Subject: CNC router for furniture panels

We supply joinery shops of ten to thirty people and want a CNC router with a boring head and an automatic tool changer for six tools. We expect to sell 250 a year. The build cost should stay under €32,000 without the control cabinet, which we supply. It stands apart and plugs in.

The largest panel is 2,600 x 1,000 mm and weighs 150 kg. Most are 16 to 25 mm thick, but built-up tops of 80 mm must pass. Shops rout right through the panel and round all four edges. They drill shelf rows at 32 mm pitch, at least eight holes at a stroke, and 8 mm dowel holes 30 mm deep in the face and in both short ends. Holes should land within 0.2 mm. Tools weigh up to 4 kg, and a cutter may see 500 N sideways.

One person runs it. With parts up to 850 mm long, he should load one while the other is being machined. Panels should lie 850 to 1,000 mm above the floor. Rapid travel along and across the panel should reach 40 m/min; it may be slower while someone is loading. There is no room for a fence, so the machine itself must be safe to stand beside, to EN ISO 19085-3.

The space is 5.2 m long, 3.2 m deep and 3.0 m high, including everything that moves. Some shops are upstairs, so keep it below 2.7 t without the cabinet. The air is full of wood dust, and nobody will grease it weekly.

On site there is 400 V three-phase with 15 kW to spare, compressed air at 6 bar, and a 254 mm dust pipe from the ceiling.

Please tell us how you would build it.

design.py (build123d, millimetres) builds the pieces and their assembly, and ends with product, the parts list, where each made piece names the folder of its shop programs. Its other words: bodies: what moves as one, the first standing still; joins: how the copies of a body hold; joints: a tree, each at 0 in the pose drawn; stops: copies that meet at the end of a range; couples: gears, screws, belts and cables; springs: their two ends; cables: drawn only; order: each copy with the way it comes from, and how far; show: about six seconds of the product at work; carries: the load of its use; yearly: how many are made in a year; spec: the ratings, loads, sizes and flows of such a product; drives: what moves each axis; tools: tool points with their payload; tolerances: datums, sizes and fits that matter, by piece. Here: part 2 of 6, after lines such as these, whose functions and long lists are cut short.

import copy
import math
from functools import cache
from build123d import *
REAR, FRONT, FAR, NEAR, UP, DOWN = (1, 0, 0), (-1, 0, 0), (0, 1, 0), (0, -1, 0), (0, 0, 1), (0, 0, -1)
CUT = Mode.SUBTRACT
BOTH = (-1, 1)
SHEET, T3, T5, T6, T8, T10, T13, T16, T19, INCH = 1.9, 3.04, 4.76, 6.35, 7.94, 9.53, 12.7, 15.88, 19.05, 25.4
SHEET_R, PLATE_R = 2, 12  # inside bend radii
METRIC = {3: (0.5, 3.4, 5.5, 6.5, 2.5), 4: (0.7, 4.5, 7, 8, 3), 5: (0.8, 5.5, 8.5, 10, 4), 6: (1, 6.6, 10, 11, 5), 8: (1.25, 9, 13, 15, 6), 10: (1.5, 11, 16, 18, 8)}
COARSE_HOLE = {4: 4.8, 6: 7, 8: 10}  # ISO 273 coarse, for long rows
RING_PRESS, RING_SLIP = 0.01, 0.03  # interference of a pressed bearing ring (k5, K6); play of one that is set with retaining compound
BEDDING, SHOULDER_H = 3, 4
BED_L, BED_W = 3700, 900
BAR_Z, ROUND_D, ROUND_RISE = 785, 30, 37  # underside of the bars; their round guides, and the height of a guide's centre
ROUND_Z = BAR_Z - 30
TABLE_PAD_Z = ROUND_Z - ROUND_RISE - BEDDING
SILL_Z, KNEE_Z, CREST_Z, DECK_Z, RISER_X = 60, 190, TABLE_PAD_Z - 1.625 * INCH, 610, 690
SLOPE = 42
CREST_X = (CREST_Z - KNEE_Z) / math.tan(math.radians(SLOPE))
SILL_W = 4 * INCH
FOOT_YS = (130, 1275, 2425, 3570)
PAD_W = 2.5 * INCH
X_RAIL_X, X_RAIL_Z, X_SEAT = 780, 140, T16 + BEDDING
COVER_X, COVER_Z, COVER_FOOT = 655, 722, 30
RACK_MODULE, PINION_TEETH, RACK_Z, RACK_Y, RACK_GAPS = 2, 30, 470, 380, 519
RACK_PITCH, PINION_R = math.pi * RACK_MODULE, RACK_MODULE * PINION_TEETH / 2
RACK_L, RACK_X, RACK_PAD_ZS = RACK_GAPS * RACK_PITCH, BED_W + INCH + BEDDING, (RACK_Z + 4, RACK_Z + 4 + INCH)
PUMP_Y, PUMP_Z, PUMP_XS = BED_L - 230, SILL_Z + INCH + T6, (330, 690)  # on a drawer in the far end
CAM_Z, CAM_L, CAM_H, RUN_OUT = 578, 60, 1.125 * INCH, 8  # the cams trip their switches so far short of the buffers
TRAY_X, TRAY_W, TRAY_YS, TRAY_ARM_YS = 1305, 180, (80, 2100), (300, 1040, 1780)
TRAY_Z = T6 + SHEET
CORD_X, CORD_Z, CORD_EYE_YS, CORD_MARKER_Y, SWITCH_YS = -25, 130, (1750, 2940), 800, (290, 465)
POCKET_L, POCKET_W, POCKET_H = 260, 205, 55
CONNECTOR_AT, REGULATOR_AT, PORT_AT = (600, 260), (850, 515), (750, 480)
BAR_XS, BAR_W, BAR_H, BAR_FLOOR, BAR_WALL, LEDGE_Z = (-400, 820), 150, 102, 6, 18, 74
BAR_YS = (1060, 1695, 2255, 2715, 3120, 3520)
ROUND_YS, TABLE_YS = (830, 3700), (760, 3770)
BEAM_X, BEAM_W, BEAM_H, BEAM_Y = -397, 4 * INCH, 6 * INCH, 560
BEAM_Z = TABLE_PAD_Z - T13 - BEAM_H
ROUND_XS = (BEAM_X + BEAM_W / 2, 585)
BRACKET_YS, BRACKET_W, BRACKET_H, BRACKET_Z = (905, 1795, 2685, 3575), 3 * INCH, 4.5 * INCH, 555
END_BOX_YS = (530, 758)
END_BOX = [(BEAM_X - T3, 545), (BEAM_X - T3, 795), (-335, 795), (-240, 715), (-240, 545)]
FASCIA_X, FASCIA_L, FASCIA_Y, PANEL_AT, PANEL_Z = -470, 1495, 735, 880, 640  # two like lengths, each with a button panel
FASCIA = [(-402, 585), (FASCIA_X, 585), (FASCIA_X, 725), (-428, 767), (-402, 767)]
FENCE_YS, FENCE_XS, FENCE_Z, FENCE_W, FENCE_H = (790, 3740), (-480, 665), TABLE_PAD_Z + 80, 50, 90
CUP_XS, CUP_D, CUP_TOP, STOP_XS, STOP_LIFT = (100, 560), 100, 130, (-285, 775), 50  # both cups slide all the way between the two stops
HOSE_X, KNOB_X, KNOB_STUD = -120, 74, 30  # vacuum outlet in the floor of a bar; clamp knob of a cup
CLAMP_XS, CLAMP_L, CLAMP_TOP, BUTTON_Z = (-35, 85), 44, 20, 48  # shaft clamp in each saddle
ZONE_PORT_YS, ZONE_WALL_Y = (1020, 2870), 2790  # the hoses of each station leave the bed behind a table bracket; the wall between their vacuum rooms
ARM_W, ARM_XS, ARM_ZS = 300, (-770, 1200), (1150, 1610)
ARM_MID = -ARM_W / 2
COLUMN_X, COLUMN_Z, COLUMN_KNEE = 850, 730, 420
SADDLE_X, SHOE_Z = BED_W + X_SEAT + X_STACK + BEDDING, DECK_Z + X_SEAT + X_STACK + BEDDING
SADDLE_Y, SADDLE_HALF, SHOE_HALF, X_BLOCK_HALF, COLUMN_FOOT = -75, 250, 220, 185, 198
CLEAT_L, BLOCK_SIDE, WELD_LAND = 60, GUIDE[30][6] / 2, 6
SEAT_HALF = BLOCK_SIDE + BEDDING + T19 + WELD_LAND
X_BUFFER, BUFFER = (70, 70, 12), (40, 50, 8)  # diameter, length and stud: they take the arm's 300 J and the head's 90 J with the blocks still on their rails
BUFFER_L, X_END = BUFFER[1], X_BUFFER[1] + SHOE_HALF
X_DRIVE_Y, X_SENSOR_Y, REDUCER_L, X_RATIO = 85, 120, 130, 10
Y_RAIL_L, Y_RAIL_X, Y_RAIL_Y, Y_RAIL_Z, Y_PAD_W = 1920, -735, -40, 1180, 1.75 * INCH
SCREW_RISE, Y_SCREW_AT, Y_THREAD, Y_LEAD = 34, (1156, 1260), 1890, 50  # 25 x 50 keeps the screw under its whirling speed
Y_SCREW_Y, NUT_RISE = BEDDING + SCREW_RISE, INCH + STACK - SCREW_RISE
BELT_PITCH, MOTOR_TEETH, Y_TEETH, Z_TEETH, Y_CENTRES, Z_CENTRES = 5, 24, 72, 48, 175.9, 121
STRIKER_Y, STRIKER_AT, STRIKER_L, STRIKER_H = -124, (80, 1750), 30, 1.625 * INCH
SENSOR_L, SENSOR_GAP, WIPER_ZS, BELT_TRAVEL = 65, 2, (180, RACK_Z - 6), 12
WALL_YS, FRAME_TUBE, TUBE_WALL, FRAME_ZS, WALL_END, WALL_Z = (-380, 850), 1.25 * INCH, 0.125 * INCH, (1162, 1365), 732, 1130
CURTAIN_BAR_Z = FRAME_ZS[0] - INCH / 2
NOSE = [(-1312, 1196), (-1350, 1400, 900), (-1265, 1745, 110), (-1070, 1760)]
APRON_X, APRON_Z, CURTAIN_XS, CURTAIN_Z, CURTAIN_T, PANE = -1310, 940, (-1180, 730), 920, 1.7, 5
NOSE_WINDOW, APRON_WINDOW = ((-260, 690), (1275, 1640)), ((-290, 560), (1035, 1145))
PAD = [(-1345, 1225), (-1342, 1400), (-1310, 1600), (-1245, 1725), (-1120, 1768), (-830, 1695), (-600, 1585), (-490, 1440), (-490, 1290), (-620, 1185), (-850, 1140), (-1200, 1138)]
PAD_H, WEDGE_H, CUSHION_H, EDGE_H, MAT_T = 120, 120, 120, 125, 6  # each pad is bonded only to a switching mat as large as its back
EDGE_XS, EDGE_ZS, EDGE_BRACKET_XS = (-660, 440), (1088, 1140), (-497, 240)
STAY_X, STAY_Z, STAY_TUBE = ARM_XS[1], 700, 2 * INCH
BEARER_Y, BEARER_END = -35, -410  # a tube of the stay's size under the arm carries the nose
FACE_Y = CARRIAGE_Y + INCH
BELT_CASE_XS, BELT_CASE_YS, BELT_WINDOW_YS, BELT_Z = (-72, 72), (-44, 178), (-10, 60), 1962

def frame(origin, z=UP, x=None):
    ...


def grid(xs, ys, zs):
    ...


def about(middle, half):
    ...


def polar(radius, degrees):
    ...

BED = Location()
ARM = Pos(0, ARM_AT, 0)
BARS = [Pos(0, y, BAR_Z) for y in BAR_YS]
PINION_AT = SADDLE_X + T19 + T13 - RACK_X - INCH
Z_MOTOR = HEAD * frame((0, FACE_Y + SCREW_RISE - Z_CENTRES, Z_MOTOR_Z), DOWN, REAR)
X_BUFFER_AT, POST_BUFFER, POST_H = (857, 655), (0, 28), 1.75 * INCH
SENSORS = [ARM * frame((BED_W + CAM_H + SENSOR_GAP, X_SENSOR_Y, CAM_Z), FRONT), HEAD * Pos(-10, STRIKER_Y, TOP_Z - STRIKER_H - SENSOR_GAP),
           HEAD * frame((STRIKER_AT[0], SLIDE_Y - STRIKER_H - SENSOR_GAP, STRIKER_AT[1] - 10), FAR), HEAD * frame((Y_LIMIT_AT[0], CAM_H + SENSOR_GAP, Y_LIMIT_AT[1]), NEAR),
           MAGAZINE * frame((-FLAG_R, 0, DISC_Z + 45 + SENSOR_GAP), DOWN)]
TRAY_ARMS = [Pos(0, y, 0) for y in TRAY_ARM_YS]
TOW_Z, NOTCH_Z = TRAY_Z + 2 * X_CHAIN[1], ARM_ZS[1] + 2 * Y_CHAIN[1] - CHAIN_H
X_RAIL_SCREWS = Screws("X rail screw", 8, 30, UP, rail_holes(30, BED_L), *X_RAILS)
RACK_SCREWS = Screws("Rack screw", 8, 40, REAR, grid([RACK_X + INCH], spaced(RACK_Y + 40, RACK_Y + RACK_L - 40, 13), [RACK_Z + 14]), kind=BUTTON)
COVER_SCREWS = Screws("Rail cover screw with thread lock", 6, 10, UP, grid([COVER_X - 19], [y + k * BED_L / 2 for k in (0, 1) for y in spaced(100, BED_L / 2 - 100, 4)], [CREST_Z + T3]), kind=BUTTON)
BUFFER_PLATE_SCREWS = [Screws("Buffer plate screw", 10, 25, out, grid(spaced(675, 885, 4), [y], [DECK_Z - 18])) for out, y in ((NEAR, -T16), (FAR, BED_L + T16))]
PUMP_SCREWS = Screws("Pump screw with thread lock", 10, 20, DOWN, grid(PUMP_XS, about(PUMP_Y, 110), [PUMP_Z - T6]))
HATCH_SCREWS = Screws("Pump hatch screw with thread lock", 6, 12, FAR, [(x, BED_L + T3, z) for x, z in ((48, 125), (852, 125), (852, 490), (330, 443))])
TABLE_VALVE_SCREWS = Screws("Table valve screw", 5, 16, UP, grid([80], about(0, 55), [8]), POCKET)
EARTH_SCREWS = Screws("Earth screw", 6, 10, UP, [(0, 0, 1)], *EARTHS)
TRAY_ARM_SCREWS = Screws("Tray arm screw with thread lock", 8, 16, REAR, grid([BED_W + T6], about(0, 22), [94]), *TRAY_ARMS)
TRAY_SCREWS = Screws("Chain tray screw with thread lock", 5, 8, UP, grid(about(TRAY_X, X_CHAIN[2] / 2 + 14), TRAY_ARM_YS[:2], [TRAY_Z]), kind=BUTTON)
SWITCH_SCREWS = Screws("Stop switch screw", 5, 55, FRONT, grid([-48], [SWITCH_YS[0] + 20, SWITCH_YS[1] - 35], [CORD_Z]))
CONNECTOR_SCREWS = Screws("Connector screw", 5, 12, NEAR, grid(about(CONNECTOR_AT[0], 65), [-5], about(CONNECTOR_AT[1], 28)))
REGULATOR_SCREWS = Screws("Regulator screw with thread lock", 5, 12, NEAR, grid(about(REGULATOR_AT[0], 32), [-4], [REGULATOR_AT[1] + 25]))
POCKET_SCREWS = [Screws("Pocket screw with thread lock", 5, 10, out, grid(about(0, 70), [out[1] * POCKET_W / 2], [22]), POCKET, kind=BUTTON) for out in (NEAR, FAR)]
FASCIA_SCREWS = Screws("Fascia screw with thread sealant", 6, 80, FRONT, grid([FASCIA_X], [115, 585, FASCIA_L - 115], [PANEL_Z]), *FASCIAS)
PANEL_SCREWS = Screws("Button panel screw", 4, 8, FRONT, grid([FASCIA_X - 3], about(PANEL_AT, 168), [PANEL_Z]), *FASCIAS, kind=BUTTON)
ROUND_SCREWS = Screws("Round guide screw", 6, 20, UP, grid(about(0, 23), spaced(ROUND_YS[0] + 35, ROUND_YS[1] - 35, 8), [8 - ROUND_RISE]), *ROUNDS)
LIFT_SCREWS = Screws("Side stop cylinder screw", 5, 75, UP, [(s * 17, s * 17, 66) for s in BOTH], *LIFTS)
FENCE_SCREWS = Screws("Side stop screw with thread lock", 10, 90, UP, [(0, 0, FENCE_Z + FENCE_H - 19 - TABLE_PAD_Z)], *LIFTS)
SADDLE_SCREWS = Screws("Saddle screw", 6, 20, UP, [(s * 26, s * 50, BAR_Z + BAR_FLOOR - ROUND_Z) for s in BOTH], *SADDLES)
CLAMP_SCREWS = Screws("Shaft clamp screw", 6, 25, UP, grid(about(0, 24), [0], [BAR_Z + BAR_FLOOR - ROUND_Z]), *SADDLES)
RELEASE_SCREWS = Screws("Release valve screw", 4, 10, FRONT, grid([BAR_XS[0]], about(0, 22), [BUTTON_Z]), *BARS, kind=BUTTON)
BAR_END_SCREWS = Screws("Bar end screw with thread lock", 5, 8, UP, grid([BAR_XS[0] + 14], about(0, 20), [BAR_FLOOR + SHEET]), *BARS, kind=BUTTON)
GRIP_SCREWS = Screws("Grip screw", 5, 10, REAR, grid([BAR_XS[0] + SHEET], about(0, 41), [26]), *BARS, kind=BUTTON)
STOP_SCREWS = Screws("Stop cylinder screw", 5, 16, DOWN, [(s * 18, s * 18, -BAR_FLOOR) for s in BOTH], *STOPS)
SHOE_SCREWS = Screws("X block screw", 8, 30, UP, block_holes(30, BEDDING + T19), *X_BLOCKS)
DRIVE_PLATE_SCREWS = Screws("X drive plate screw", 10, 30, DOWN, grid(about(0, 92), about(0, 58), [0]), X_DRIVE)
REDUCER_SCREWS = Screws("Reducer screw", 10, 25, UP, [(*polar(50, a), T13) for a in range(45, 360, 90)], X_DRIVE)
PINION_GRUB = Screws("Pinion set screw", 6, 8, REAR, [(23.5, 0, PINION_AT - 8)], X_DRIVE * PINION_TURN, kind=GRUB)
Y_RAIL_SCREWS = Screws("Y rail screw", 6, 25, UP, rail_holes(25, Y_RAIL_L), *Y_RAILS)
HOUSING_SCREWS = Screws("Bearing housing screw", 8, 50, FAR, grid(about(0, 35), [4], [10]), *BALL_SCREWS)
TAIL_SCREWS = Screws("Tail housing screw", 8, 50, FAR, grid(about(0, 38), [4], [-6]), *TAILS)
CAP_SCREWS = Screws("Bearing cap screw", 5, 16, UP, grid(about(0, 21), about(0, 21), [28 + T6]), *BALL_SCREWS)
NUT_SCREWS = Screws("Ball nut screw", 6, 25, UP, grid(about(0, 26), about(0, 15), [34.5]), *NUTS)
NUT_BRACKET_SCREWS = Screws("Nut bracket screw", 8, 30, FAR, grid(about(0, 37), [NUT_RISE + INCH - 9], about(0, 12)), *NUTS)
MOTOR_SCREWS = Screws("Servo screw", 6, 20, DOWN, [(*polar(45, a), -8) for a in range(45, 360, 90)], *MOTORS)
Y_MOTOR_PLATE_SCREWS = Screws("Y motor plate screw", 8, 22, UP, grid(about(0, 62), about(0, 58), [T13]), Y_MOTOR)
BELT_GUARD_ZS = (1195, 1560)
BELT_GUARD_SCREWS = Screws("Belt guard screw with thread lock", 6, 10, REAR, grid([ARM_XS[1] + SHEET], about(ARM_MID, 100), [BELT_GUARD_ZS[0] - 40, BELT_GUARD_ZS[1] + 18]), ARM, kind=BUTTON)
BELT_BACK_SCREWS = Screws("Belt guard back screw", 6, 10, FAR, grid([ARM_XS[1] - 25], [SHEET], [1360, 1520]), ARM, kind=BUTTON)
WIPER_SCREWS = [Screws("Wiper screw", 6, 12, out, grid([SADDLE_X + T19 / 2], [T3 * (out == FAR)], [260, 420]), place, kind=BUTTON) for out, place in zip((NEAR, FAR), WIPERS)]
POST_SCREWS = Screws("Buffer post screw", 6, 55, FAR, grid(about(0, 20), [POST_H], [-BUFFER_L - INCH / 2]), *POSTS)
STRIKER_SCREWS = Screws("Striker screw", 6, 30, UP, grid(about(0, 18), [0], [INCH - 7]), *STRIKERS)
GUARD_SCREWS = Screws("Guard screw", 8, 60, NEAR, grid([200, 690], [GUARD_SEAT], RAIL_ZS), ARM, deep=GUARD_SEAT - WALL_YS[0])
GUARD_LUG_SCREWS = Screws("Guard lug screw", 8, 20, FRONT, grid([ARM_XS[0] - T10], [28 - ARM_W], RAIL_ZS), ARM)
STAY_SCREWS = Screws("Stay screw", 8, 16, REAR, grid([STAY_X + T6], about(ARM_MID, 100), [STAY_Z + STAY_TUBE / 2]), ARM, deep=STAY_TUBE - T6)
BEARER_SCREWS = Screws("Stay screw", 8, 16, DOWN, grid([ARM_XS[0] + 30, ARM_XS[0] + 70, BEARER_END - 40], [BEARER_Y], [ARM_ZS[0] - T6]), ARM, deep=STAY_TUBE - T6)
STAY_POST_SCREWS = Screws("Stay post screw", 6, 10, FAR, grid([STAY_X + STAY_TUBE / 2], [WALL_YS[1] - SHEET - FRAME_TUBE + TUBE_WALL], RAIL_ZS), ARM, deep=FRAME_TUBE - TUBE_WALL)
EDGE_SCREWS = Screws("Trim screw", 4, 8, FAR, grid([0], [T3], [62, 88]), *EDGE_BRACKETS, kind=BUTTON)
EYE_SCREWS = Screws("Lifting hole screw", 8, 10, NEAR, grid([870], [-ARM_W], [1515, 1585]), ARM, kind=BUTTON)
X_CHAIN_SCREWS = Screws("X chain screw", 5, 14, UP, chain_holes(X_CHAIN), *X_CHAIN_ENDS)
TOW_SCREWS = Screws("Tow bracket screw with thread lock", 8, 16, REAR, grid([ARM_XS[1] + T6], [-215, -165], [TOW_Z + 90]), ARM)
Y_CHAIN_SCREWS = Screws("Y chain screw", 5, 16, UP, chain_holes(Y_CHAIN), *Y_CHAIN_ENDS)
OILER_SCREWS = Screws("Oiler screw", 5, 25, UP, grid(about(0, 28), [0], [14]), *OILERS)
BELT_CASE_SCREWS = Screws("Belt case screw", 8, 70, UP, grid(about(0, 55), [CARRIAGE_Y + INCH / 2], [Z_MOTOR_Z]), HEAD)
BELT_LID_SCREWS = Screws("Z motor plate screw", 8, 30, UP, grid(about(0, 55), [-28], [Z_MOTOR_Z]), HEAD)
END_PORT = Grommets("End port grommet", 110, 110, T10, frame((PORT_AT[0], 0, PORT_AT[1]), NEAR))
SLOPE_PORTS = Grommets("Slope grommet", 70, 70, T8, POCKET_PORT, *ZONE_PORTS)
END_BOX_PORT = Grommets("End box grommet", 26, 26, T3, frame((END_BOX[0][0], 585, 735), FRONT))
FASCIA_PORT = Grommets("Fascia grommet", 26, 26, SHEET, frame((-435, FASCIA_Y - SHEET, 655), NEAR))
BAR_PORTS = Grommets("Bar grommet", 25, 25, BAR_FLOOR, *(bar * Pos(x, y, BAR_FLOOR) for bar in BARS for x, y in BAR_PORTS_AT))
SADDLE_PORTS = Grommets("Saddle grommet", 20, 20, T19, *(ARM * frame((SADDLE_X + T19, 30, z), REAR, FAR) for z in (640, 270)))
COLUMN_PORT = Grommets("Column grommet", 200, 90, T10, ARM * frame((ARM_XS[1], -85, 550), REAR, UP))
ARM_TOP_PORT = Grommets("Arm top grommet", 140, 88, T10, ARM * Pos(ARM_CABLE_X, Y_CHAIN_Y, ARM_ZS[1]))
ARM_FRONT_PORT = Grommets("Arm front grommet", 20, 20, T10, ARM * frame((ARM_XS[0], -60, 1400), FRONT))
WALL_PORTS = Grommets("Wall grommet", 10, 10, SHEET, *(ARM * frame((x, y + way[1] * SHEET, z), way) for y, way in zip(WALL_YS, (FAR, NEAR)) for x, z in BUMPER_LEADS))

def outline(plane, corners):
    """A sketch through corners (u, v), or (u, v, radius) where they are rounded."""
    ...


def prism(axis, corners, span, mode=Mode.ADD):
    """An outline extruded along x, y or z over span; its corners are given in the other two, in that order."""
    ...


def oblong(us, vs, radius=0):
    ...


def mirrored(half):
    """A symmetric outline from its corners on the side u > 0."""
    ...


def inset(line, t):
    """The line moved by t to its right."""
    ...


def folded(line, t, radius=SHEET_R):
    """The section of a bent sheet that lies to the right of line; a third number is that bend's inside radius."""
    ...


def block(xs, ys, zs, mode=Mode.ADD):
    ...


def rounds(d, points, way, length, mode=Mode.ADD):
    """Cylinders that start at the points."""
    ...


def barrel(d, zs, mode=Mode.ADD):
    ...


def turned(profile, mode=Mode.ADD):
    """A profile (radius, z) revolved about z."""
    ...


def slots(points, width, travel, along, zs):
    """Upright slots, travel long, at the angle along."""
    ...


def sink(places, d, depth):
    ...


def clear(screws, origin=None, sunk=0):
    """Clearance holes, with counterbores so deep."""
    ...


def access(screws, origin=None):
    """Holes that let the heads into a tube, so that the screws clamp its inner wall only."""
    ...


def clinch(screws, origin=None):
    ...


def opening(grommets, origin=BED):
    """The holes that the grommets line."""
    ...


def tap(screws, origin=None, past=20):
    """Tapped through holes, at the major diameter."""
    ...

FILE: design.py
def tap_blind(places, d, depth):
    """Blind threads so deep, with the tap drill's run-on and point."""
    pitch = METRIC[d][0]
    core, floor = round(d - pitch + 0.01, 1) / 2, depth + 2 * pitch
    with BuildPart() as hole:
        turned([(0, 0), (d / 2, 0), (d / 2, -depth), (core, -depth), (core, -floor), (0, -floor - core / math.tan(math.radians(59)))])
    with Locations(*places):
        add(hole.part, mode=CUT)


def blind(screws, origin=None):
    """Blind threads that pass the screws' tips by two pitches."""
    tap_blind(screws.seen(origin), screws.d, screws.length + 2 * METRIC[screws.d][0])


def dowel_holes(dowels, origin, d, depth=None, start=0):
    """Reamed holes: through, or so deep from the face that lies so far out along the pins; a negative depth goes on outward."""
    places = [p * Pos(0, 0, start) for p in dowels.seen(origin)]
    if depth is None:
        return sink([p * Pos(0, 0, 2 * dowels.length) for p in places], d, 3 * dowels.length)
    with BuildPart() as hole:
        turned([(0, 0), (d / 2, 0), (d / 2, -depth), (0, -depth - math.copysign(0.3 * d, depth))])
    with Locations(*places):
        add(hole.part, mode=CUT)


@cache
def gear_outline(module, teeth, z, backlash):
    """Involute teeth of 20 degrees, one of them on +x."""
    pitch, press = module * teeth / 2, math.radians(20)
    base, root, tip = pitch * math.cos(press), pitch - 1.25 * module, pitch + module

    def flank(r, side):
        lean = math.acos(min(base / r, 1))
        angle = (math.pi * module / 2 - backlash) / (2 * pitch) + math.tan(press) - press - math.tan(lean) + lean
        return polar(r, side * math.degrees(angle))

    foot = max(base, root + 0.25 * module)
    with BuildSketch() as tooth:
        with BuildLine():
            for side in BOTH:
                ThreePointArc(flank(foot, side), flank(pitch, side), flank(tip, side))
                Line(flank(foot, side), (root - 0.2 * module, flank(foot, side)[1] + side * 0.2 * module))
            ThreePointArc(flank(tip, -1), (tip, 0), flank(tip, 1))
            Line(*[(root - 0.2 * module, flank(foot, side)[1] + side * 0.2 * module) for side in BOTH])
        make_face()
    with BuildSketch(Plane.XY.offset(z)) as wheel:
        Circle(root)
        with PolarLocations(0, teeth):
            add(tooth.sketch)
    return wheel.sketch


def keyed(bore, key, top, z):
    """A bore with its keyway on +x, to DIN 6885."""
    with BuildSketch(Plane.XY.offset(z)) as sketch:
        Circle(bore / 2)
        Rectangle(top, key, align=(Align.MIN, Align.CENTER))
    return sketch.sketch


def pad_outline(rim, y, less=0):
    """The closed curve through rim, drawn in by so much."""
    (u0, u1), (v0, v1) = [(min(c), max(c)) for c in zip(*rim)]
    with BuildSketch(Plane.XZ.offset(-y)) as section:
        with BuildLine():
            Spline(*[(u + less * (u0 + u1 - 2 * u) / (u1 - u0), v + less * (v0 + v1 - 2 * v) / (v1 - v0)) for u, v in rim], periodic=True)
        make_face()
    return section.sketch


def plump(rim, rows, way):
    """A cushion on the plane y = 0, through (height, inset) rows."""
    loft([pad_outline(rim, way * height, less) for height, less in rows])


# ---------------------------------------------------------------- bed
# The shell is welded from two lengths of plate

BED_FRONT = [(0, SILL_Z), (0, KNEE_Z), (CREST_X, CREST_Z), (RISER_X, CREST_Z), (RISER_X, DECK_Z)]
BED_BACK = [(RISER_X - 2 * T8, DECK_Z), (BED_W, DECK_Z), (BED_W, SILL_Z)]
CORD_EYES = [frame((0, y, CORD_Z), FRONT, UP) for y in CORD_EYE_YS]
CORD_MARKER = frame((0, CORD_MARKER_Y, CORD_Z), FRONT, UP)
CORD_ANCHOR = frame((0, BED_L - 40, CORD_Z), FRONT, UP)


def bed_front(ys):
    prism("y", folded(BED_FRONT, T8, PLATE_R), ys)
    for y in FOOT_YS:  # windows to the levelling screws
        prism("x", oblong(about(y, 35), (92, 147), 6), (0, T8), CUT)
    tap(COVER_SCREWS)
    opening(SLOPE_PORTS)
    sink([*CORD_EYES, CORD_MARKER, CORD_ANCHOR], 6, T8)


def make_bed_front_near():
    with BuildPart() as p:
        bed_front((T10, BED_L / 2))
        tap(SWITCH_SCREWS)
        tap(TABLE_VALVE_SCREWS, BED)
        sink([frame((0, SWITCH_YS[0] + 70, CORD_Z), FRONT)], 12, T8)
    return p.part


def make_bed_front_far():
    with BuildPart() as p:
        bed_front((BED_L / 2, BED_L - T10))
    return p.part


@cache
def make_bed_back():
    with BuildPart() as p:
        prism("y", folded(BED_BACK, T8, PLATE_R), (T10, BED_L / 2))
        tap(TRAY_ARM_SCREWS, BED)
    return p.part


def bed_end():
    prism("y", [*BED_FRONT, *BED_BACK[1:]], (0, T10))
    tap(BUFFER_PLATE_SCREWS[0])


def make_bed_end_near():
    with BuildPart() as p:
        bed_end()
        prism("y", oblong(about(CONNECTOR_AT[0], 54), about(CONNECTOR_AT[1], 22), 5), (0, T10), CUT)
        tap(CONNECTOR_SCREWS)
        tap(REGULATOR_SCREWS)
        tap(EARTH_SCREWS.only(0), BED)
        opening(END_PORT)
    return p.part


TRAY_EDGE = 78  # the pump's drawer rests on the sills, between the levelling screws


def make_bed_end_far():
    sides, sills, floor = (TRAY_EDGE - 2, BED_W - TRAY_EDGE + 2), (T8 + SILL_W, BED_W - T8 - SILL_W), SILL_Z + INCH
    with BuildPart() as p:
        bed_end()
        prism("y", [(sills[0], 0), (sills[1], 0), (sills[1], floor), (sides[1], floor), (sides[1], 520, 20), (433, 520, 20), (sides[0], 198, 20), (sides[0], floor), (sills[0], floor)], (0, T10), CUT)
        tap(HATCH_SCREWS, Pos(0, BED_L - T10, 0))
    return p.part


@cache
def make_bulkhead():
    front, back, sill = inset(BED_FRONT, T8), inset(BED_BACK, T8), SILL_Z + INCH
    with BuildPart() as p:
        prism("y", [(T8, sill), (*front[1], PLATE_R), (*front[2], PLATE_R), (BED_BACK[0][0] - 25, front[2][1]), (BED_BACK[0][0] - 25, back[0][1], 5), (*back[1], 20), (back[2][0], sill)], about(0, T8 / 2))
        prism("y", [(260, 190, 30), (790, 190, 50), (790, 500, 50), (570, 500, 50)], about(0, T8), CUT)
    return p.part


@cache
def make_sill():
    with BuildPart() as p:
        block(about(0, SILL_W / 2), (T10, BED_L - T10), (SILL_Z, SILL_Z + INCH))
        rounds(24, grid([0], FOOT_YS, [SILL_Z]), UP, INCH, CUT)
    return p.part


@cache
def make_x_rail_pad():
    with BuildPart() as p:
        block((0, BED_L), about(0, PAD_W / 2), (-X_SEAT, -BEDDING))
        tap(X_RAIL_SCREWS)
    return p.part


def make_rack_pad():
    with BuildPart() as p:
        block((BED_W, RACK_X - BEDDING), (RACK_Y, RACK_Y + RACK_L), RACK_PAD_ZS)
        blind(RACK_SCREWS)
    return p.part


def make_rack():  # straight teeth in one length
    tip, root, lean = RACK_Z - RACK_MODULE, RACK_Z + 1.25 * RACK_MODULE, math.tan(math.radians(20))
    gap = [(s * (RACK_PITCH / 4 + (RACK_Z - z) * lean), z) for s, z in ((-1, tip), (-1, root), (1, root), (1, tip))]
    teeth = [(RACK_Y + (k + 0.5) * RACK_PITCH + y, z) for k in range(RACK_GAPS) for y, z in gap]
    with BuildPart() as p:
        prism("x", [(RACK_Y, tip), *teeth, (RACK_Y + RACK_L, tip), (RACK_Y + RACK_L, tip + INCH), (RACK_Y, tip + INCH)], (RACK_X, RACK_X + INCH))
        sink(RACK_SCREWS.own, COARSE_HOLE[RACK_SCREWS.d], INCH)
    return p.part


@cache
def make_home_cam():
    with BuildPart() as p:
        block(about(0, CAM_L / 2), about(0, T19 / 2), (0, CAM_H))
    return p.part


@cache
def make_buffer_plate():
    low, top = DECK_Z - 48, COVER_Z - T3
    with BuildPart() as p:
        prism("y", [(COVER_X + 5, low, 8), (BED_W, low, 8), (BED_W, top, 8), (COVER_X + 5, top, 8)], (-T16, 0))
        clear(BUFFER_PLATE_SCREWS[0])
        rounds(X_BUFFER[2], [(X_BUFFER_AT[0], 0, X_BUFFER_AT[1])], NEAR, T16, CUT)
    return p.part


@cache
def make_rail_cover():
    line = [(COVER_X - COVER_FOOT, CREST_Z + T3), (COVER_X, CREST_Z + T3), (COVER_X, COVER_Z), (BED_W, COVER_Z), (BED_W, COVER_Z - 18)]
    with BuildPart() as p:
        prism("y", folded(line, T3, 4), (0.5, BED_L / 2 - 0.5))
        clear(COVER_SCREWS)
    return p.part


def make_pump_tray():
    xs, y = (TRAY_EDGE, BED_W - TRAY_EDGE), PUMP_Y - 160
    with BuildPart() as p:
        prism("z", [(xs[0], y, 20), (xs[1], y, 20), (xs[1], BED_L), (xs[0], BED_L)], (PUMP_Z - T6, PUMP_Z))
        clear(PUMP_SCREWS)
    return p.part


def make_pump_hatch():
    with BuildPart() as p:
        prism("y", [(20, 70, 10), (BED_W - 20, 70, 10), (BED_W - 20, 535, 10), (415, 535, 10), (20, 180, 10)], (BED_L, BED_L + T3))
        with BuildSketch(Plane.XZ.offset(-BED_L)) as vents:
            with Locations((560, 260)), GridLocations(24, 130, 18, 2):
                SlotOverall(110, 8, rotation=90)
        extrude(vents.sketch, amount=-T3, mode=CUT)
        clear(HATCH_SCREWS)
    return p.part


@cache
def make_tray_arm():  # flat on the floor, so that the saddle passes no edge that could trap a foot; its slots follow the levelling
    with BuildPart() as p:
        prism("y", folded([(TRAY_X + TRAY_W / 2, 0), (BED_W, 0), (BED_W, 106)], T6, 7), about(0, 40))
        with BuildSketch(Plane.YZ.offset(BED_W)) as ways:
            with Locations(*[(q.position.Y, q.position.Z - 2) for q in TRAY_ARM_SCREWS.own]):
                SlotCenterToCenter(8, 9, rotation=90)
        extrude(ways.sketch, amount=T6, mode=CUT)
        tap(TRAY_SCREWS, TRAY_ARMS[0])
    return p.part


def make_chain_tray():
    sides, floor = about(TRAY_X, TRAY_W / 2 + 8), TRAY_Z - SHEET
    with BuildPart() as p:
        prism("y", folded([(sides[1], floor + 50), (sides[1], floor), (sides[0], floor), (sides[0], floor + 50)], SHEET), TRAY_YS)
        clear(TRAY_SCREWS)
        clear(X_CHAIN_SCREWS.only(0), BED)
    return p.part


def make_pocket_cover():
    with BuildPart() as p:
        prism("x", folded([(-POCKET_W / 2, 0), (-POCKET_W / 2, POCKET_H), (POCKET_W / 2, POCKET_H), (POCKET_W / 2, 0)], SHEET), about(0, POCKET_L / 2))
        for screws in POCKET_SCREWS:
            clear(screws)
    return p.part


@cache
def make_pocket_end():
    half, top = POCKET_W / 2 - SHEET, POCKET_H - SHEET
    with BuildPart() as p:
        prism("x", mirrored([(half, 0), (half, top, SHEET_R)]), about(0, SHEET / 2))
    return p.part


@cache
def make_pocket_cleat():
    with BuildPart() as p:
        block(about(0, 100), (SHEET - POCKET_W / 2, SHEET + T13 - POCKET_W / 2), (0, 1.25 * INCH))
        tap(POCKET_SCREWS[0])
    return p.part


# ---------------------------------------------------------------- table

@cache
def make_table_bracket():
    def foot(z):
        return ((z - KNEE_Z) / math.tan(math.radians(SLOPE)), z)

    top = BRACKET_Z + BRACKET_H
    with BuildPart() as p:
        prism("y", [(BEAM_X + BEAM_W, BRACKET_Z), foot(BRACKET_Z), foot(top), (BEAM_X + BEAM_W, top)], about(0, BRACKET_W / 2))
        block((BEAM_X, CREST_X), about(0, BRACKET_W / 2 - T6), (BRACKET_Z + T6, top - T6), CUT)
        rounds(8, [(0, 0, BRACKET_Z)], UP, T6, CUT)  # weld vent
    return p.part


VACUUM_PORTS = [(ROUND_XS[0], min(y + 330, ROUND_YS[1]), BEAM_Z) for y in BAR_YS]
VACUUM_INLETS = [frame((BEAM_X + BEAM_W, y, BEAM_Z + BEAM_H / 2), FRONT) for y in ZONE_PORT_YS]


def front_beam(ys):  # the hollow of each length takes one station's vacuum to its three bars
    block((BEAM_X, BEAM_X + BEAM_W), ys, (BEAM_Z, BEAM_Z + BEAM_H))
    block((BEAM_X + T6, BEAM_X + BEAM_W - T6), ys, (BEAM_Z + T6, BEAM_Z + BEAM_H - T6), CUT)
    tap(FASCIA_SCREWS, BED)
    rounds(12, VACUUM_PORTS, UP, T6, CUT)
    sink([inlet * Pos(0, 0, T6) for inlet in VACUUM_INLETS], 24, T6)


def make_front_beam():
    with BuildPart() as p:
        front_beam((BEAM_Y, ZONE_WALL_Y))
    return p.part


def make_front_beam_far():
    with BuildPart() as p:
        front_beam((ZONE_WALL_Y + T6, TABLE_YS[1]))
    return p.part


@cache
def make_beam_cap():
    with BuildPart() as p:
        prism("y", oblong((BEAM_X + 2, BEAM_X + BEAM_W - 2), (BEAM_Z + 2, BEAM_Z + BEAM_H - 2), 4), (0, T6))
    return p.part


def make_front_guide_pad():
    with BuildPart() as p:
        block(about(ROUND_XS[0], PAD_W / 2), TABLE_YS, (TABLE_PAD_Z - T13, TABLE_PAD_Z))
        tap(ROUND_SCREWS, BED)
        tap(LIFT_SCREWS, BED)
    return p.part


def make_rear_guide_pad():
    with BuildPart() as p:
        block(about(ROUND_XS[1], PAD_W / 2), TABLE_YS, (CREST_Z, TABLE_PAD_Z))
        blind(ROUND_SCREWS, BED)
        blind(LIFT_SCREWS, BED)
    return p.part


def make_end_box():
    with BuildPart() as p:
        prism("y", folded(END_BOX[:-1], T3, 4), (END_BOX_YS[0] + T3, END_BOX_YS[1]))
        opening(END_BOX_PORT)
    return p.part


def make_end_box_wall():
    (x, foot), top = END_BOX[-1], inset(END_BOX[:-1], T3)[-1][1]
    with BuildPart() as p:
        block((x - T3, x), (END_BOX_YS[0] + T3, END_BOX_YS[1]), (foot, top))
    return p.part


def make_end_box_plate():
    with BuildPart() as p:
        prism("y", [END_BOX[0], *((*c, 4 + T3) for c in END_BOX[1:3]), *END_BOX[3:]], (END_BOX_YS[0], END_BOX_YS[0] + T3))
    return p.part


def make_fascia():
    with BuildPart() as p:
        prism("y", folded(FASCIA, SHEET), (0, FASCIA_L))
        prism("x", oblong(about(PANEL_AT, 158), about(PANEL_Z, 28), 3), (FASCIA_X, FASCIA_X + SHEET), CUT)
        clear(FASCIA_SCREWS)
        clinch(PANEL_SCREWS)
    return p.part


@cache
def make_fascia_end():
    with BuildPart() as p:
        prism("y", [FASCIA[0], *((*c, SHEET_R + SHEET) for c in FASCIA[1:-1]), FASCIA[-1]], (0, SHEET))
        opening(FASCIA_PORT, Pos(0, FASCIA_Y - SHEET, 0))
    return p.part


def spacer(d, bore, length):
    turned([(bore / 2, 0), (d / 2 - 0.5, 0), (d / 2, 0.5), (d / 2, length - 0.5), (d / 2 - 0.5, length), (bore / 2, length)])


@cache
def make_fascia_spacer():
    with BuildPart() as p:
        spacer(18, 7, BEAM_X - FASCIA_X - SHEET)
    return p.part


FENCE_SECTION = mirrored([(25, 0), (25, 14), (18, 14), (18, 23), (25, 23), (25, 38), (18, 38), (18, 47), (25, 47), (25, 62), (18, 62), (18, 71), (25, 71), (25, FENCE_H), (9, FENCE_H), (9, FENCE_H - 19)])
FENCE_HOLLOWS = [oblong(about(0, 12), (7, FENCE_H - 26))]


@cache
def make_side_stop():
    with BuildPart() as p:
        prism("x", FENCE_SECTION, FENCE_XS)
        prism("x", FENCE_HOLLOWS[0], FENCE_XS, CUT)
        clear(FENCE_SCREWS, Pos(0, FENCE_YS[0], FENCE_Z))
    return p.part


BAR_OUT, BAR_IN = BAR_W / 2, BAR_W / 2 - BAR_WALL
STRIP_YS, STRIP_ZS = (BAR_IN + 3, BAR_OUT - 3), (88, 110)
BAR_SECTION = mirrored([(BAR_OUT, 0), (BAR_OUT, 30), (BAR_OUT - 10, 30), (BAR_OUT - 10, 38), (BAR_OUT, 38), (BAR_OUT, 70), (BAR_OUT - 10, 70), (BAR_OUT - 10, 78), (BAR_OUT, 78), (BAR_OUT, BAR_H),
                        (STRIP_YS[1], BAR_H), (STRIP_YS[1], STRIP_ZS[0]), (STRIP_YS[0], STRIP_ZS[0]), (STRIP_YS[0], BAR_H), (BAR_IN, BAR_H),
                        (BAR_IN, LEDGE_Z), (BAR_IN - 10, LEDGE_Z), (BAR_IN - 10, LEDGE_Z - 6), (BAR_IN, LEDGE_Z - 6), (BAR_IN, BAR_FLOOR)])
BAR_HOLLOWS = [oblong((s * (BAR_IN + 4), s * (BAR_OUT - 4)), zs) for s in BOTH for zs in ((BAR_FLOOR, 26), (42, 66))]


@cache
def make_bar():
    with BuildPart() as p:
        prism("x", BAR_SECTION, BAR_XS)
        for hollow in BAR_HOLLOWS:
            prism("x", hollow, BAR_XS, CUT)
        clear(SADDLE_SCREWS, BARS[0])
        clear(STOP_SCREWS, BARS[0])
        tap(BAR_END_SCREWS)
        clear(CLAMP_SCREWS, BARS[0])
        opening(BAR_PORTS, BARS[0])
    return p.part


@cache
def make_bar_strip():
    with BuildPart() as p:
        block(BAR_XS, about(0, (STRIP_YS[1] - STRIP_YS[0]) / 2 - 0.4), STRIP_ZS)
    return p.part


@cache
def make_bar_end():
    with BuildPart() as p:
        prism("y", folded([(BAR_XS[0] + 22, BAR_FLOOR), (BAR_XS[0], BAR_FLOOR), (BAR_XS[0], 62)], SHEET), about(0, BAR_IN - 1))
        clear(BAR_END_SCREWS)
        clear(GRIP_SCREWS)
        clear(RELEASE_SCREWS)
        rounds(15, [(BAR_XS[0], 0, BUTTON_Z)], REAR, SHEET, CUT)
    return p.part


SADDLE_L, BUSH_D, BUSH_L = 149, 40, 50
BUSH_SEAT = BUSH_D + 0.04  # for retaining compound: a press would close the open bushing on its shaft


@cache
def make_saddle():
    with BuildPart() as p:
        block(about(0, 1.375 * INCH), about(0, SADDLE_L / 2), (-18, BAR_Z - ROUND_Z))
        rounds(ROUND_D + 2, [(0, -SADDLE_L / 2, 0)], FAR, SADDLE_L, CUT)
        rounds(BUSH_SEAT, [(0, -SADDLE_L / 2, 0), (0, SADDLE_L / 2 - BUSH_L, 0)], FAR, BUSH_L, CUT)
        block(about(0, 14), about(0, SADDLE_L / 2), (-18, 0), CUT)
        block(about(0, 40), about(0, CLAMP_L / 2 + 0.5), (-18, CLAMP_TOP), CUT)
        blind(SADDLE_SCREWS)
        clear(CLAMP_SCREWS)
    return p.part


@cache
def make_cup_carrier():
    with BuildPart() as p:
        prism("z", oblong((-55, KNOB_X + 16), about(0, BAR_IN - 0.5), 6), (LEDGE_Z, LEDGE_Z + T13))
        barrel(20, (LEDGE_Z, LEDGE_Z + T13), CUT)
        rounds(9, [(KNOB_X, 0, LEDGE_Z)], UP, T13, CUT)
    return p.part


@cache
def make_cup_clamp():
    with BuildPart() as p:
        prism("z", oblong(about(KNOB_X, 16), about(0, BAR_IN - 0.5), 3), (LEDGE_Z - 6 - T10, LEDGE_Z - 6))
        rounds(8, [(KNOB_X, 0, LEDGE_Z)], DOWN, 6 + T10, CUT)
    return p.part


# The panel lies on the studs, clear of the boss, and presses the ball off its seat. Vacuum pulls on the ball with 4.3 N, and its spring holds 9.
CUP_FACE_Z, BOSS_Z, BALL_D, BALL_SEAT, SEAT_R, NIPPLE_L = CUP_TOP - 6, CUP_TOP - 1.6, 10, CUP_TOP - 2.1, 4.5, 8
BALL_Z = BALL_SEAT - math.sqrt((BALL_D / 2) ** 2 - SEAT_R ** 2)


@cache
def make_cup_body():
    base, r = LEDGE_Z + T13, CUP_D / 2 - 2
    with BuildPart() as p:
        turned([(6, LEDGE_Z), (9, LEDGE_Z), (10, LEDGE_Z + 1), (10, base - 3), (8.8, base - 3), (8.8, base), (r - 1, base), (r, base + 1), (r, CUP_FACE_Z), (12, CUP_FACE_Z), (12, BOSS_Z),
                (SEAT_R, BOSS_Z), (SEAT_R, BALL_SEAT), (5.25, BALL_SEAT - 0.45), (5.25, LEDGE_Z + 12), (6, LEDGE_Z + 12)])
    return p.part


@cache
def make_cup_face():
    r = CUP_D / 2
    with BuildPart() as p:
        turned([(12.1, 0), (r - 2, 0), (r, 5.5), (r - 0.5, 6), (r - 3, 6), (r - 6, 3), (12.1, 3)])
        with Locations((0, 0, 3)), PolarLocations(31, 12):
            Cylinder(4.25, 2.5, align=(Align.CENTER, Align.CENTER, Align.MIN))
    return p.part


@cache
def make_valve_spring():
    with BuildPart() as p:
        length = BALL_Z - 3.85 - LEDGE_Z - NIPPLE_L
        barrel(8, (0, length))
        barrel(6.4, (0, length), CUT)
    return p.part


# ---------------------------------------------------------------- arm and column

COLUMN_BACK = SADDLE_X + T19
ARM_SIDE = [(ARM_XS[0], ARM_ZS[0]), (COLUMN_X, ARM_ZS[0]), (COLUMN_X, COLUMN_Z, 14), (COLUMN_BACK, COLUMN_Z), (COLUMN_BACK, COLUMN_FOOT), (COLUMN_BACK + 4 * INCH, COLUMN_FOOT), (ARM_XS[1], COLUMN_KNEE), (ARM_XS[1], ARM_ZS[1]), (ARM_XS[0], ARM_ZS[1])]
ARM_INSIDE_YS, ARM_INSIDE_ZS = (T10 - ARM_W, -T10), (ARM_ZS[0] + T10, ARM_ZS[1] - T10)


def make_arm_side_near():
    with BuildPart() as p:
        prism("y", ARM_SIDE, (-ARM_W, T10 - ARM_W))
        tap(GUARD_SCREWS)
        tap(EYE_SCREWS)
    return p.part


def make_arm_side_far():
    with BuildPart() as p:
        prism("y", ARM_SIDE, (-T10, 0))
        tap(HOUSING_SCREWS, ARM)
        tap(TAIL_SCREWS, ARM)
        tap(BELT_BACK_SCREWS, ARM)
        tap(OILER_SCREWS.only(1), ARM)
    return p.part


def make_arm_top():
    with BuildPart() as p:
        block(ARM_XS, ARM_INSIDE_YS, (ARM_INSIDE_ZS[1], ARM_ZS[1]))
        opening(ARM_TOP_PORT, ARM)
        sink([ARM.inverse() * SENSORS[1]], 12, SENSOR_L)
        tap(POST_SCREWS, ARM)
        tap(Y_CHAIN_SCREWS.only(0), ARM)
    return p.part


def make_arm_belly():
    with BuildPart() as p:
        block((ARM_XS[0], COLUMN_X), ARM_INSIDE_YS, (ARM_ZS[0], ARM_INSIDE_ZS[0]))
        tap(BEARER_SCREWS)
    return p.part


def make_arm_front():
    with BuildPart() as p:
        block((ARM_XS[0], ARM_XS[0] + T10), ARM_INSIDE_YS, ARM_INSIDE_ZS)
        opening(ARM_FRONT_PORT, ARM)
        tap(GUARD_LUG_SCREWS, ARM)
        rounds(8, [(ARM_XS[0], y, z) for y, z in ((-35, 1550), (-55, 1535), (-35, 1225), (-60, 1180))], REAR, T10, CUT)
    return p.part


@cache
def make_arm_rib():
    with BuildPart() as p:
        block(about(0, T8 / 2), ARM_INSIDE_YS, ARM_INSIDE_ZS)
        prism("x", oblong(about(ARM_MID, 110), (1250, 1570), 40), about(0, T8), CUT)
    return p.part


def make_column_front():
    with BuildPart() as p:
        prism("y", folded([(COLUMN_BACK, COLUMN_Z), (COLUMN_X, COLUMN_Z), (COLUMN_X, ARM_INSIDE_ZS[0])], T8, PLATE_R), ARM_INSIDE_YS)
    return p.part


def make_column_back():
    xs = (ARM_XS[1] - T10, ARM_XS[1])
    with BuildPart() as p:
        block(xs, ARM_INSIDE_YS, (COLUMN_KNEE, ARM_INSIDE_ZS[1]))
        prism("x", oblong(about(Y_SCREW_Y - Y_CENTRES, 46), about(Y_SCREW_AT[1], 46), 6), xs, CUT)
        opening(COLUMN_PORT, ARM)
        for screws in (Y_MOTOR_PLATE_SCREWS, BELT_GUARD_SCREWS, STAY_SCREWS, TOW_SCREWS, EARTH_SCREWS.only(1)):
            tap(screws, ARM)
    return p.part


def make_x_saddle():
    with BuildPart() as p:
        prism("x", oblong(about(SADDLE_Y, SADDLE_HALF), (X_RAIL_Z - SEAT_HALF, COLUMN_Z), 10), (SADDLE_X, COLUMN_BACK))
        rounds(128, [(SADDLE_X, X_DRIVE_Y, RACK_Z - PINION_R)], REAR, T19, CUT)
        clear(SHOE_SCREWS, ARM)
        tap(DRIVE_PLATE_SCREWS, ARM)
        opening(SADDLE_PORTS, ARM)
        sink([ARM.inverse() * SENSORS[0]], 12, SENSOR_L)
        for screws in WIPER_SCREWS:
            blind(screws, ARM)
    return p.part


@cache
def make_rack_wiper():  # closes the way to the pinion
    with BuildPart() as p:
        prism("y", oblong((BED_W + 4, COLUMN_BACK), WIPER_ZS, 4), (0, T3))
        clear(WIPER_SCREWS[0])
    return p.part


def make_x_shoe():
    with BuildPart() as p:
        block((X_RAIL_X - SEAT_HALF, SADDLE_X), about(SADDLE_Y, SHOE_HALF), (SHOE_Z, SHOE_Z + T19))
        clear(SHOE_SCREWS, ARM)
    return p.part


@cache
def make_cleat():  # welded all round, beside the X blocks and the guard's bearer
    with BuildPart() as p:
        block(about(0, CLEAT_L / 2), (0, T19), (0, T13))
    return p.part


def make_saddle_rib():  # under the column's foot; it backs both lower blocks
    with BuildPart() as p:
        block((COLUMN_BACK, COLUMN_BACK + 4 * INCH), about(SADDLE_Y, SADDLE_HALF - 10), (COLUMN_FOOT - INCH, COLUMN_FOOT))
    return p.part


@cache
def make_shoe_gusset():  # it also meets the buffer
    toe, notch_x, notch_z = 818, X_RAIL_X + SEAT_HALF, SHOE_Z - T13 - 2
    with BuildPart() as p:
        prism("y", [(notch_x, SHOE_Z), (notch_x, notch_z, 5), (toe, notch_z), (toe, DECK_Z + 6, 5), (936, DECK_Z + 6, 8), (936, 560), (950, 520), (SADDLE_X, 520), (SADDLE_X, SHOE_Z)], about(0, T19 / 2))
    return p.part


def make_x_drive_plate():  # its slots set the mesh
    with BuildPart() as p:
        prism("z", oblong(about(0, 115), about(0, 75), 8), (0, T13))
        barrel(80, (0, T13), CUT)
        slots([tuple(q.position) for q in DRIVE_PLATE_SCREWS.own], 11, 4, 0, (0, T13))
        clear(REDUCER_SCREWS)
    return p.part

def make_pinion():
    zs = (PINION_AT - 16, PINION_AT + 24)
    with BuildPart() as p:
        extrude(gear_outline(RACK_MODULE, PINION_TEETH, PINION_AT, 0.15), amount=24)
        barrel(47, (zs[0], PINION_AT))
        extrude(keyed(25, 8, 15.8, zs[0]), amount=zs[1] - zs[0], mode=CUT)
        tap(PINION_GRUB, past=2)
    return p.part


def y_rail_pad(thickness):
    block((-10, Y_RAIL_L + 10), about(0, Y_PAD_W / 2), (-BEDDING - thickness, -BEDDING))


def make_top_rail_pad():
    with BuildPart() as p:
        y_rail_pad(T13)
        tap(Y_RAIL_SCREWS)
    return p.part


def make_side_rail_pad():
    with BuildPart() as p:
        y_rail_pad(INCH)
        tap(Y_RAIL_SCREWS)
    return p.part


HOUSING_YS, THRUST_SEAT = (-SCREW_RISE, 28), 27.8


@cache
def make_bearing_housing():  # shallower than the bearings, so that the cap clamps them
    with BuildPart() as p:
        block(about(0, 45), HOUSING_YS, (-8, THRUST_SEAT))
        barrel(41, (-8, 0), CUT)
        barrel(47, (0, THRUST_SEAT), CUT)
        clear(HOUSING_SCREWS, sunk=24)
        blind(CAP_SCREWS)
    return p.part


@cache
def make_bearing_cap():
    with BuildPart() as p:
        prism("z", oblong(about(0, 30), about(0, 30), 5), (28, 28 + T6))
        barrel(40, (28, 28 + T6), CUT)
        clear(CAP_SCREWS)
    return p.part


@cache
def make_tail_housing():
    with BuildPart() as p:
        prism("z", mirrored([(48, HOUSING_YS[0]), (48, 4), (24, 4, 7), (24, HOUSING_YS[1], 12)]), about(-6, INCH / 2))
        barrel(40 - RING_PRESS, about(-6, INCH / 2), CUT)
        clear(TAIL_SCREWS)
    return p.part


@cache
def make_nut_bracket():
    with BuildPart() as p:
        block(about(0, 47), (-30, NUT_RISE), about(0, 22.5))
        barrel(47.1, about(0, 22.5), CUT)
        blind(NUT_SCREWS)
        blind(NUT_BRACKET_SCREWS)
    return p.part


@cache
def make_buffer_post():
    zs = (-BUFFER_L - INCH, -BUFFER_L)
    with BuildPart() as p:
        block(about(0, 30), (0, POST_H), zs)
        rounds(8, [(*POST_BUFFER, zs[0])], UP, INCH, CUT)
        clear(POST_SCREWS)
    return p.part


@cache
def make_striker():
    with BuildPart() as p:
        block(about(0, 2.375 * INCH / 2), about(0, STRIKER_L / 2), (-STRIKER_H, 0))
        blind(STRIKER_SCREWS)
    return p.part


def motor_plate(corners):
    prism("z", corners, (0, T13))
    barrel(70, (0, T13), CUT)
    tap(MOTOR_SCREWS)


def make_y_motor_plate():  # its slots tension the belt
    with BuildPart() as p:
        motor_plate(oblong(about(0, 75), about(0, 78), 8))
        slots([tuple(q.position) for q in Y_MOTOR_PLATE_SCREWS.own], 9, BELT_TRAVEL, 90, (0, T13))
    return p.part


def make_z_motor_plate():  # the lid of the belt case; its slots tension the belt
    middle = FACE_Y + SCREW_RISE - Z_CENTRES
    with BuildPart() as p:
        motor_plate(oblong(BELT_CASE_XS, [middle - y for y in BELT_CASE_YS], 12))
        slots([tuple(q.position) for q in BELT_CASE_SCREWS.seen(Z_MOTOR) + BELT_LID_SCREWS.seen(Z_MOTOR)], 9, BELT_TRAVEL, 90, (0, T13))
    return p.part


BELT_GUARD_X, BELT_GUARD_YS, BELT_GUARD_FOOT = ARM_XS[1] + SHEET + 55, (-285, 105), BELT_GUARD_ZS[0] - 25


def make_belt_guard():
    x, low, high = ARM_XS[1] + SHEET, BELT_GUARD_FOOT, BELT_GUARD_ZS[1]
    with BuildPart() as p:
        prism("y", folded([(x, high + 32), (x, high), (BELT_GUARD_X, high), (BELT_GUARD_X, low), (x, low), (x, low - 30)], SHEET), BELT_GUARD_YS)
        clear(BELT_GUARD_SCREWS)
    return p.part


@cache
def make_belt_guard_end():
    low, high, r = BELT_GUARD_FOOT, BELT_GUARD_ZS[1], SHEET_R + SHEET
    with BuildPart() as p:
        prism("y", [(ARM_XS[1], low), (BELT_GUARD_X, low, r), (BELT_GUARD_X, high, r), (ARM_XS[1], high)], (0, SHEET))
    return p.part


def make_belt_guard_back():
    x, xs = ARM_XS[1], (ARM_XS[1] - 40, ARM_XS[1])
    with BuildPart() as p:
        prism("z", folded([(x, BELT_GUARD_YS[1]), (x, 0), (xs[0], 0)], SHEET), (BELT_GUARD_FOOT, BELT_GUARD_ZS[1]))
        block(xs, (0, 6), (BELT_GUARD_FOOT, Y_SCREW_AT[1] + 60), CUT)
        prism("x", oblong((-10, Y_SCREW_Y + 10), about(Y_SCREW_AT[1], 10), 8), xs, CUT)
        clear(BELT_BACK_SCREWS)
    return p.part


def make_tow_bracket():
    x = ARM_XS[1]
    with BuildPart() as p:
        prism("y", folded([(TRAY_X + TRAY_W / 2, TOW_Z), (x, TOW_Z), (x, TOW_Z + 110)], T6, 7), (-235, -145))
        clear(TOW_SCREWS)
        tap(X_CHAIN_SCREWS.only(1), ARM)
    return p.part


# ---------------------------------------------------------------- guard

NOSE_YS = (WALL_YS[0] + SHEET, WALL_YS[1] - SHEET)
HOSE_GAP_YS, HOSE_GAP_ANGLE = (590, WALL_YS[1]), 152  # the boring hose runs into the roof at the end of Y
FRAME_X = APRON_X + SHEET
CUSHION_Z, CUSHION_END, CUSHION_POST = 862, -630, (-888, -812)


def guard_wall(ys):
    top = [(WALL_END, 1403, 30), (330, 1540, 2500), (-120, 1622, 1500), (-640, 1590), NOSE[3], (*NOSE[2][:2], NOSE[2][2] + SHEET), (*NOSE[1][:2], NOSE[1][2] + SHEET), NOSE[0]]
    legs = [(APRON_X, 930, 40), (-1240, CUSHION_Z + 12, 40), (CUSHION_END - 10, CUSHION_Z + 12), (CUSHION_END - 10, 895), (CUSHION_POST[1] - 10, 895, 5), (CUSHION_POST[1] - 10, WALL_Z, 5)]
    edge = [(EDGE_XS[0] + 10, WALL_Z), (EDGE_XS[0] + 10, EDGE_ZS[0] + 6), (EDGE_XS[1] - 10, EDGE_ZS[0] + 6), (EDGE_XS[1] - 10, WALL_Z), (WALL_END, WALL_Z, 10)]
    prism("y", top + legs + edge, ys)
    prism("y", oblong((-1190, CUSHION_POST[0] + 10), (895, WALL_Z), 10), ys, CUT)
    opening(WALL_PORTS, ARM)
    clinch(EDGE_SCREWS, ARM)


def make_guard_wall_near():
    with BuildPart() as p:
        guard_wall((WALL_YS[0], NOSE_YS[0]))
        access(GUARD_SCREWS)
    return p.part


def make_guard_wall_far():
    with BuildPart() as p:
        guard_wall((NOSE_YS[1], WALL_YS[1]))
    return p.part


def box_tube(axis, size, wall, span):
    prism(axis, oblong((0, size), (0, size)), span)
    prism(axis, oblong((wall, size - wall), (wall, size - wall)), span, CUT)


NEAR_RAILS = [ARM * Pos(0, NOSE_YS[0], z) for z in FRAME_ZS]
FAR_RAILS = [ARM * Pos(0, NOSE_YS[1] - FRAME_TUBE, z) for z in FRAME_ZS]
RAIL_ENDS = (WALL_END - 10, STAY_X + STAY_TUBE)


@cache
def make_guard_rail_near():
    with BuildPart() as p:
        box_tube("x", FRAME_TUBE, TUBE_WALL, (FRAME_X, RAIL_ENDS[0]))
        clear(GUARD_SCREWS, NEAR_RAILS[0])
        access(GUARD_SCREWS, NEAR_RAILS[0])
    return p.part


@cache
def make_guard_rail_far():
    with BuildPart() as p:
        box_tube("x", FRAME_TUBE, TUBE_WALL, (FRAME_X, RAIL_ENDS[1]))
        clear(STAY_POST_SCREWS, FAR_RAILS[0])
        access(STAY_POST_SCREWS, FAR_RAILS[0])
    return p.part


def make_guard_cross_tube():
    with BuildPart() as p:
        box_tube("y", FRAME_TUBE, TUBE_WALL, (NOSE_YS[0] + FRAME_TUBE, NOSE_YS[1] - FRAME_TUBE))
    return p.part


@cache
def make_guard_lug():  # its screw is reached from inside the nose
    with BuildPart() as p:
        block((ARM_XS[0] - T10, ARM_XS[0]), (FRAME_TUBE, 45 - ARM_W - NOSE_YS[0]), (0, FRAME_TUBE))
        clear(GUARD_LUG_SCREWS, NEAR_RAILS[0])
    return p.part


@cache
def make_bumper_post():  # backs a corner cushion
    with BuildPart() as p:
        block(about(sum(CUSHION_POST) / 2, 0.75 * INCH), (0, T10), (CUSHION_Z + 13 + T19, CURTAIN_BAR_Z - INCH / 2))
    return p.part


@cache
def make_bumper_rail():
    with BuildPart() as p:
        block((-1230, CUSHION_END - 10), (0, T10), (CUSHION_Z + 13, CUSHION_Z + 13 + T19))
    return p.part


@cache
def make_guard_spacer():
    with BuildPart() as p:
        spacer(24, 9, -ARM_W - NOSE_YS[0] - FRAME_TUBE)
    return p.part


STAY_POST_Y = NOSE_YS[1] - FRAME_TUBE - STAY_TUBE
STAY_YS, STAY_TOP = (-ARM_W + 15, STAY_POST_Y + STAY_TUBE), FRAME_ZS[1] + 60
RAIL_PLUGS = [rail * frame((end, FRAME_TUBE / 2, FRAME_TUBE / 2), REAR, UP) for rails, end in zip((NEAR_RAILS, FAR_RAILS), RAIL_ENDS) for rail in rails]
STAY_PLUGS = [ARM * Pos(STAY_X + STAY_TUBE / 2, 0, 0) * frame((0, y, z), way, REAR)
              for y, z, way in ((STAY_YS[0], STAY_Z + STAY_TUBE / 2, NEAR), (STAY_YS[1], STAY_Z + STAY_TUBE / 2, FAR), (STAY_POST_Y + STAY_TUBE / 2, STAY_TOP, UP))]
BEARER, BEARER_X = ARM * Pos(0, BEARER_Y - STAY_TUBE / 2, ARM_ZS[0] - STAY_TUBE), FRAME_X + FRAME_TUBE
BEARER_PLUGS = [BEARER * frame((x, STAY_TUBE / 2, STAY_TUBE / 2), way, UP) for x, way in ((BEARER_END, REAR), (BEARER_X, FRONT))]
BEARER_CLEATS = [ARM * frame((BEARER_X, y - T13 / 2, (ARM_ZS[0] + FRAME_ZS[0]) / 2), FAR, UP) for y in about(BEARER_Y, (STAY_TUBE + T13) / 2)]


def make_guard_bearer():
    with BuildPart() as p:
        box_tube("x", STAY_TUBE, T6, (BEARER_X, BEARER_END))
        clear(BEARER_SCREWS, BEARER)
        access(BEARER_SCREWS, BEARER)
    return p.part


def make_stay_beam():
    with BuildPart() as p:
        box_tube("y", STAY_TUBE, T6, STAY_YS)
        clear(STAY_SCREWS, ARM * Pos(STAY_X, 0, STAY_Z))
        access(STAY_SCREWS, ARM * Pos(STAY_X, 0, STAY_Z))
    return p.part


def make_stay_post():
    with BuildPart() as p:
        box_tube("z", STAY_TUBE, T6, (STAY_Z + STAY_TUBE, STAY_TOP))
        tap(STAY_POST_SCREWS, ARM * Pos(STAY_X, STAY_POST_Y, 0), past=5)
    return p.part


def make_nose_hood():
    ys, zs = NOSE_WINDOW
    window = Plane((NOSE[1][0], 0, sum(zs) / 2), x_dir=FAR, z_dir=(math.cos(math.radians(4)), 0, -math.sin(math.radians(4))))
    with BuildPart() as p:
        prism("y", folded(NOSE, SHEET), NOSE_YS)
        loft([outline(window.offset(depth), oblong(ys, about(0, (zs[1] - zs[0]) / 2 + flare), 45)) for depth, flare in ((0, 7), (120, -14))], mode=CUT)  # square to the curved sheet
        x, z = inset(NOSE, NOSE[2][2] + SHEET)[2]
        prism("y", [(x + u, z + v) for u, v in ((0, 0), polar(250, HOSE_GAP_ANGLE), polar(250, 90), polar(250, 30))], HOSE_GAP_YS, CUT)
    return p.part


def make_nose_window():
    inner, (ys, zs) = inset(NOSE, SHEET), NOSE_WINDOW

    def toward(a, b, z):
        return (a[0] + (b[0] - a[0]) * (z - a[1]) / (b[1] - a[1]), z)

    with BuildPart() as p:
        prism("y", folded([toward(inner[0], inner[1], NOSE[0][1] + 8), (*inner[1], NOSE[1][2] - PANE), toward(inner[1], inner[2], zs[1] + 22)], PANE), (ys[0] - 25, ys[1] + 25))
    return p.part


def make_nose_apron():
    with BuildPart() as p:
        prism("x", oblong(NOSE_YS, (APRON_Z, FRAME_ZS[0] + FRAME_TUBE)), (APRON_X, FRAME_X))
        prism("x", oblong(*APRON_WINDOW, 30), (APRON_X, FRAME_X), CUT)
    return p.part


def make_apron_window():
    ys, zs = APRON_WINDOW
    with BuildPart() as p:
        prism("x", oblong((ys[0] - 15, ys[1] + 15), (zs[0] - 15, zs[1] + 15), 10), (FRAME_X, FRAME_X + PANE))
    return p.part


def make_nose_grating():
    xs, pitch, hole = (FRAME_X + 12, -1090), 40, 26
    with BuildPart() as p:
        with BuildSketch(Plane.XY.offset(FRAME_ZS[0] + FRAME_TUBE)):
            with Locations((sum(xs) / 2, sum(NOSE_YS) / 2)):
                Rectangle(xs[1] - xs[0], NOSE_YS[1] - NOSE_YS[0] - 16)
                with Locations((8, 0)), GridLocations(pitch, pitch, 4, 27):
                    Rectangle(hole, hole, mode=CUT)
        extrude(amount=T3)
    return p.part


def make_nose_cushion():
    ys, zs = APRON_WINDOW
    with BuildPart() as p:
        prism("x", oblong(WALL_YS, (APRON_Z - 6, NOSE[0][1] - 12), 20), (APRON_X - 24, APRON_X))
        prism("x", oblong((ys[0] - 4, ys[1] + 4), (zs[0] - 4, zs[1] + 4), 34), (APRON_X - 24, APRON_X), CUT)
        fillet(p.faces().sort_by(Axis.X)[0].edges(), 14)
    return p.part


def nose_pad(way):
    plump(PAD, [(0, 0), (40, 4), (80, 22), (108, 52), (PAD_H, 90)], way)
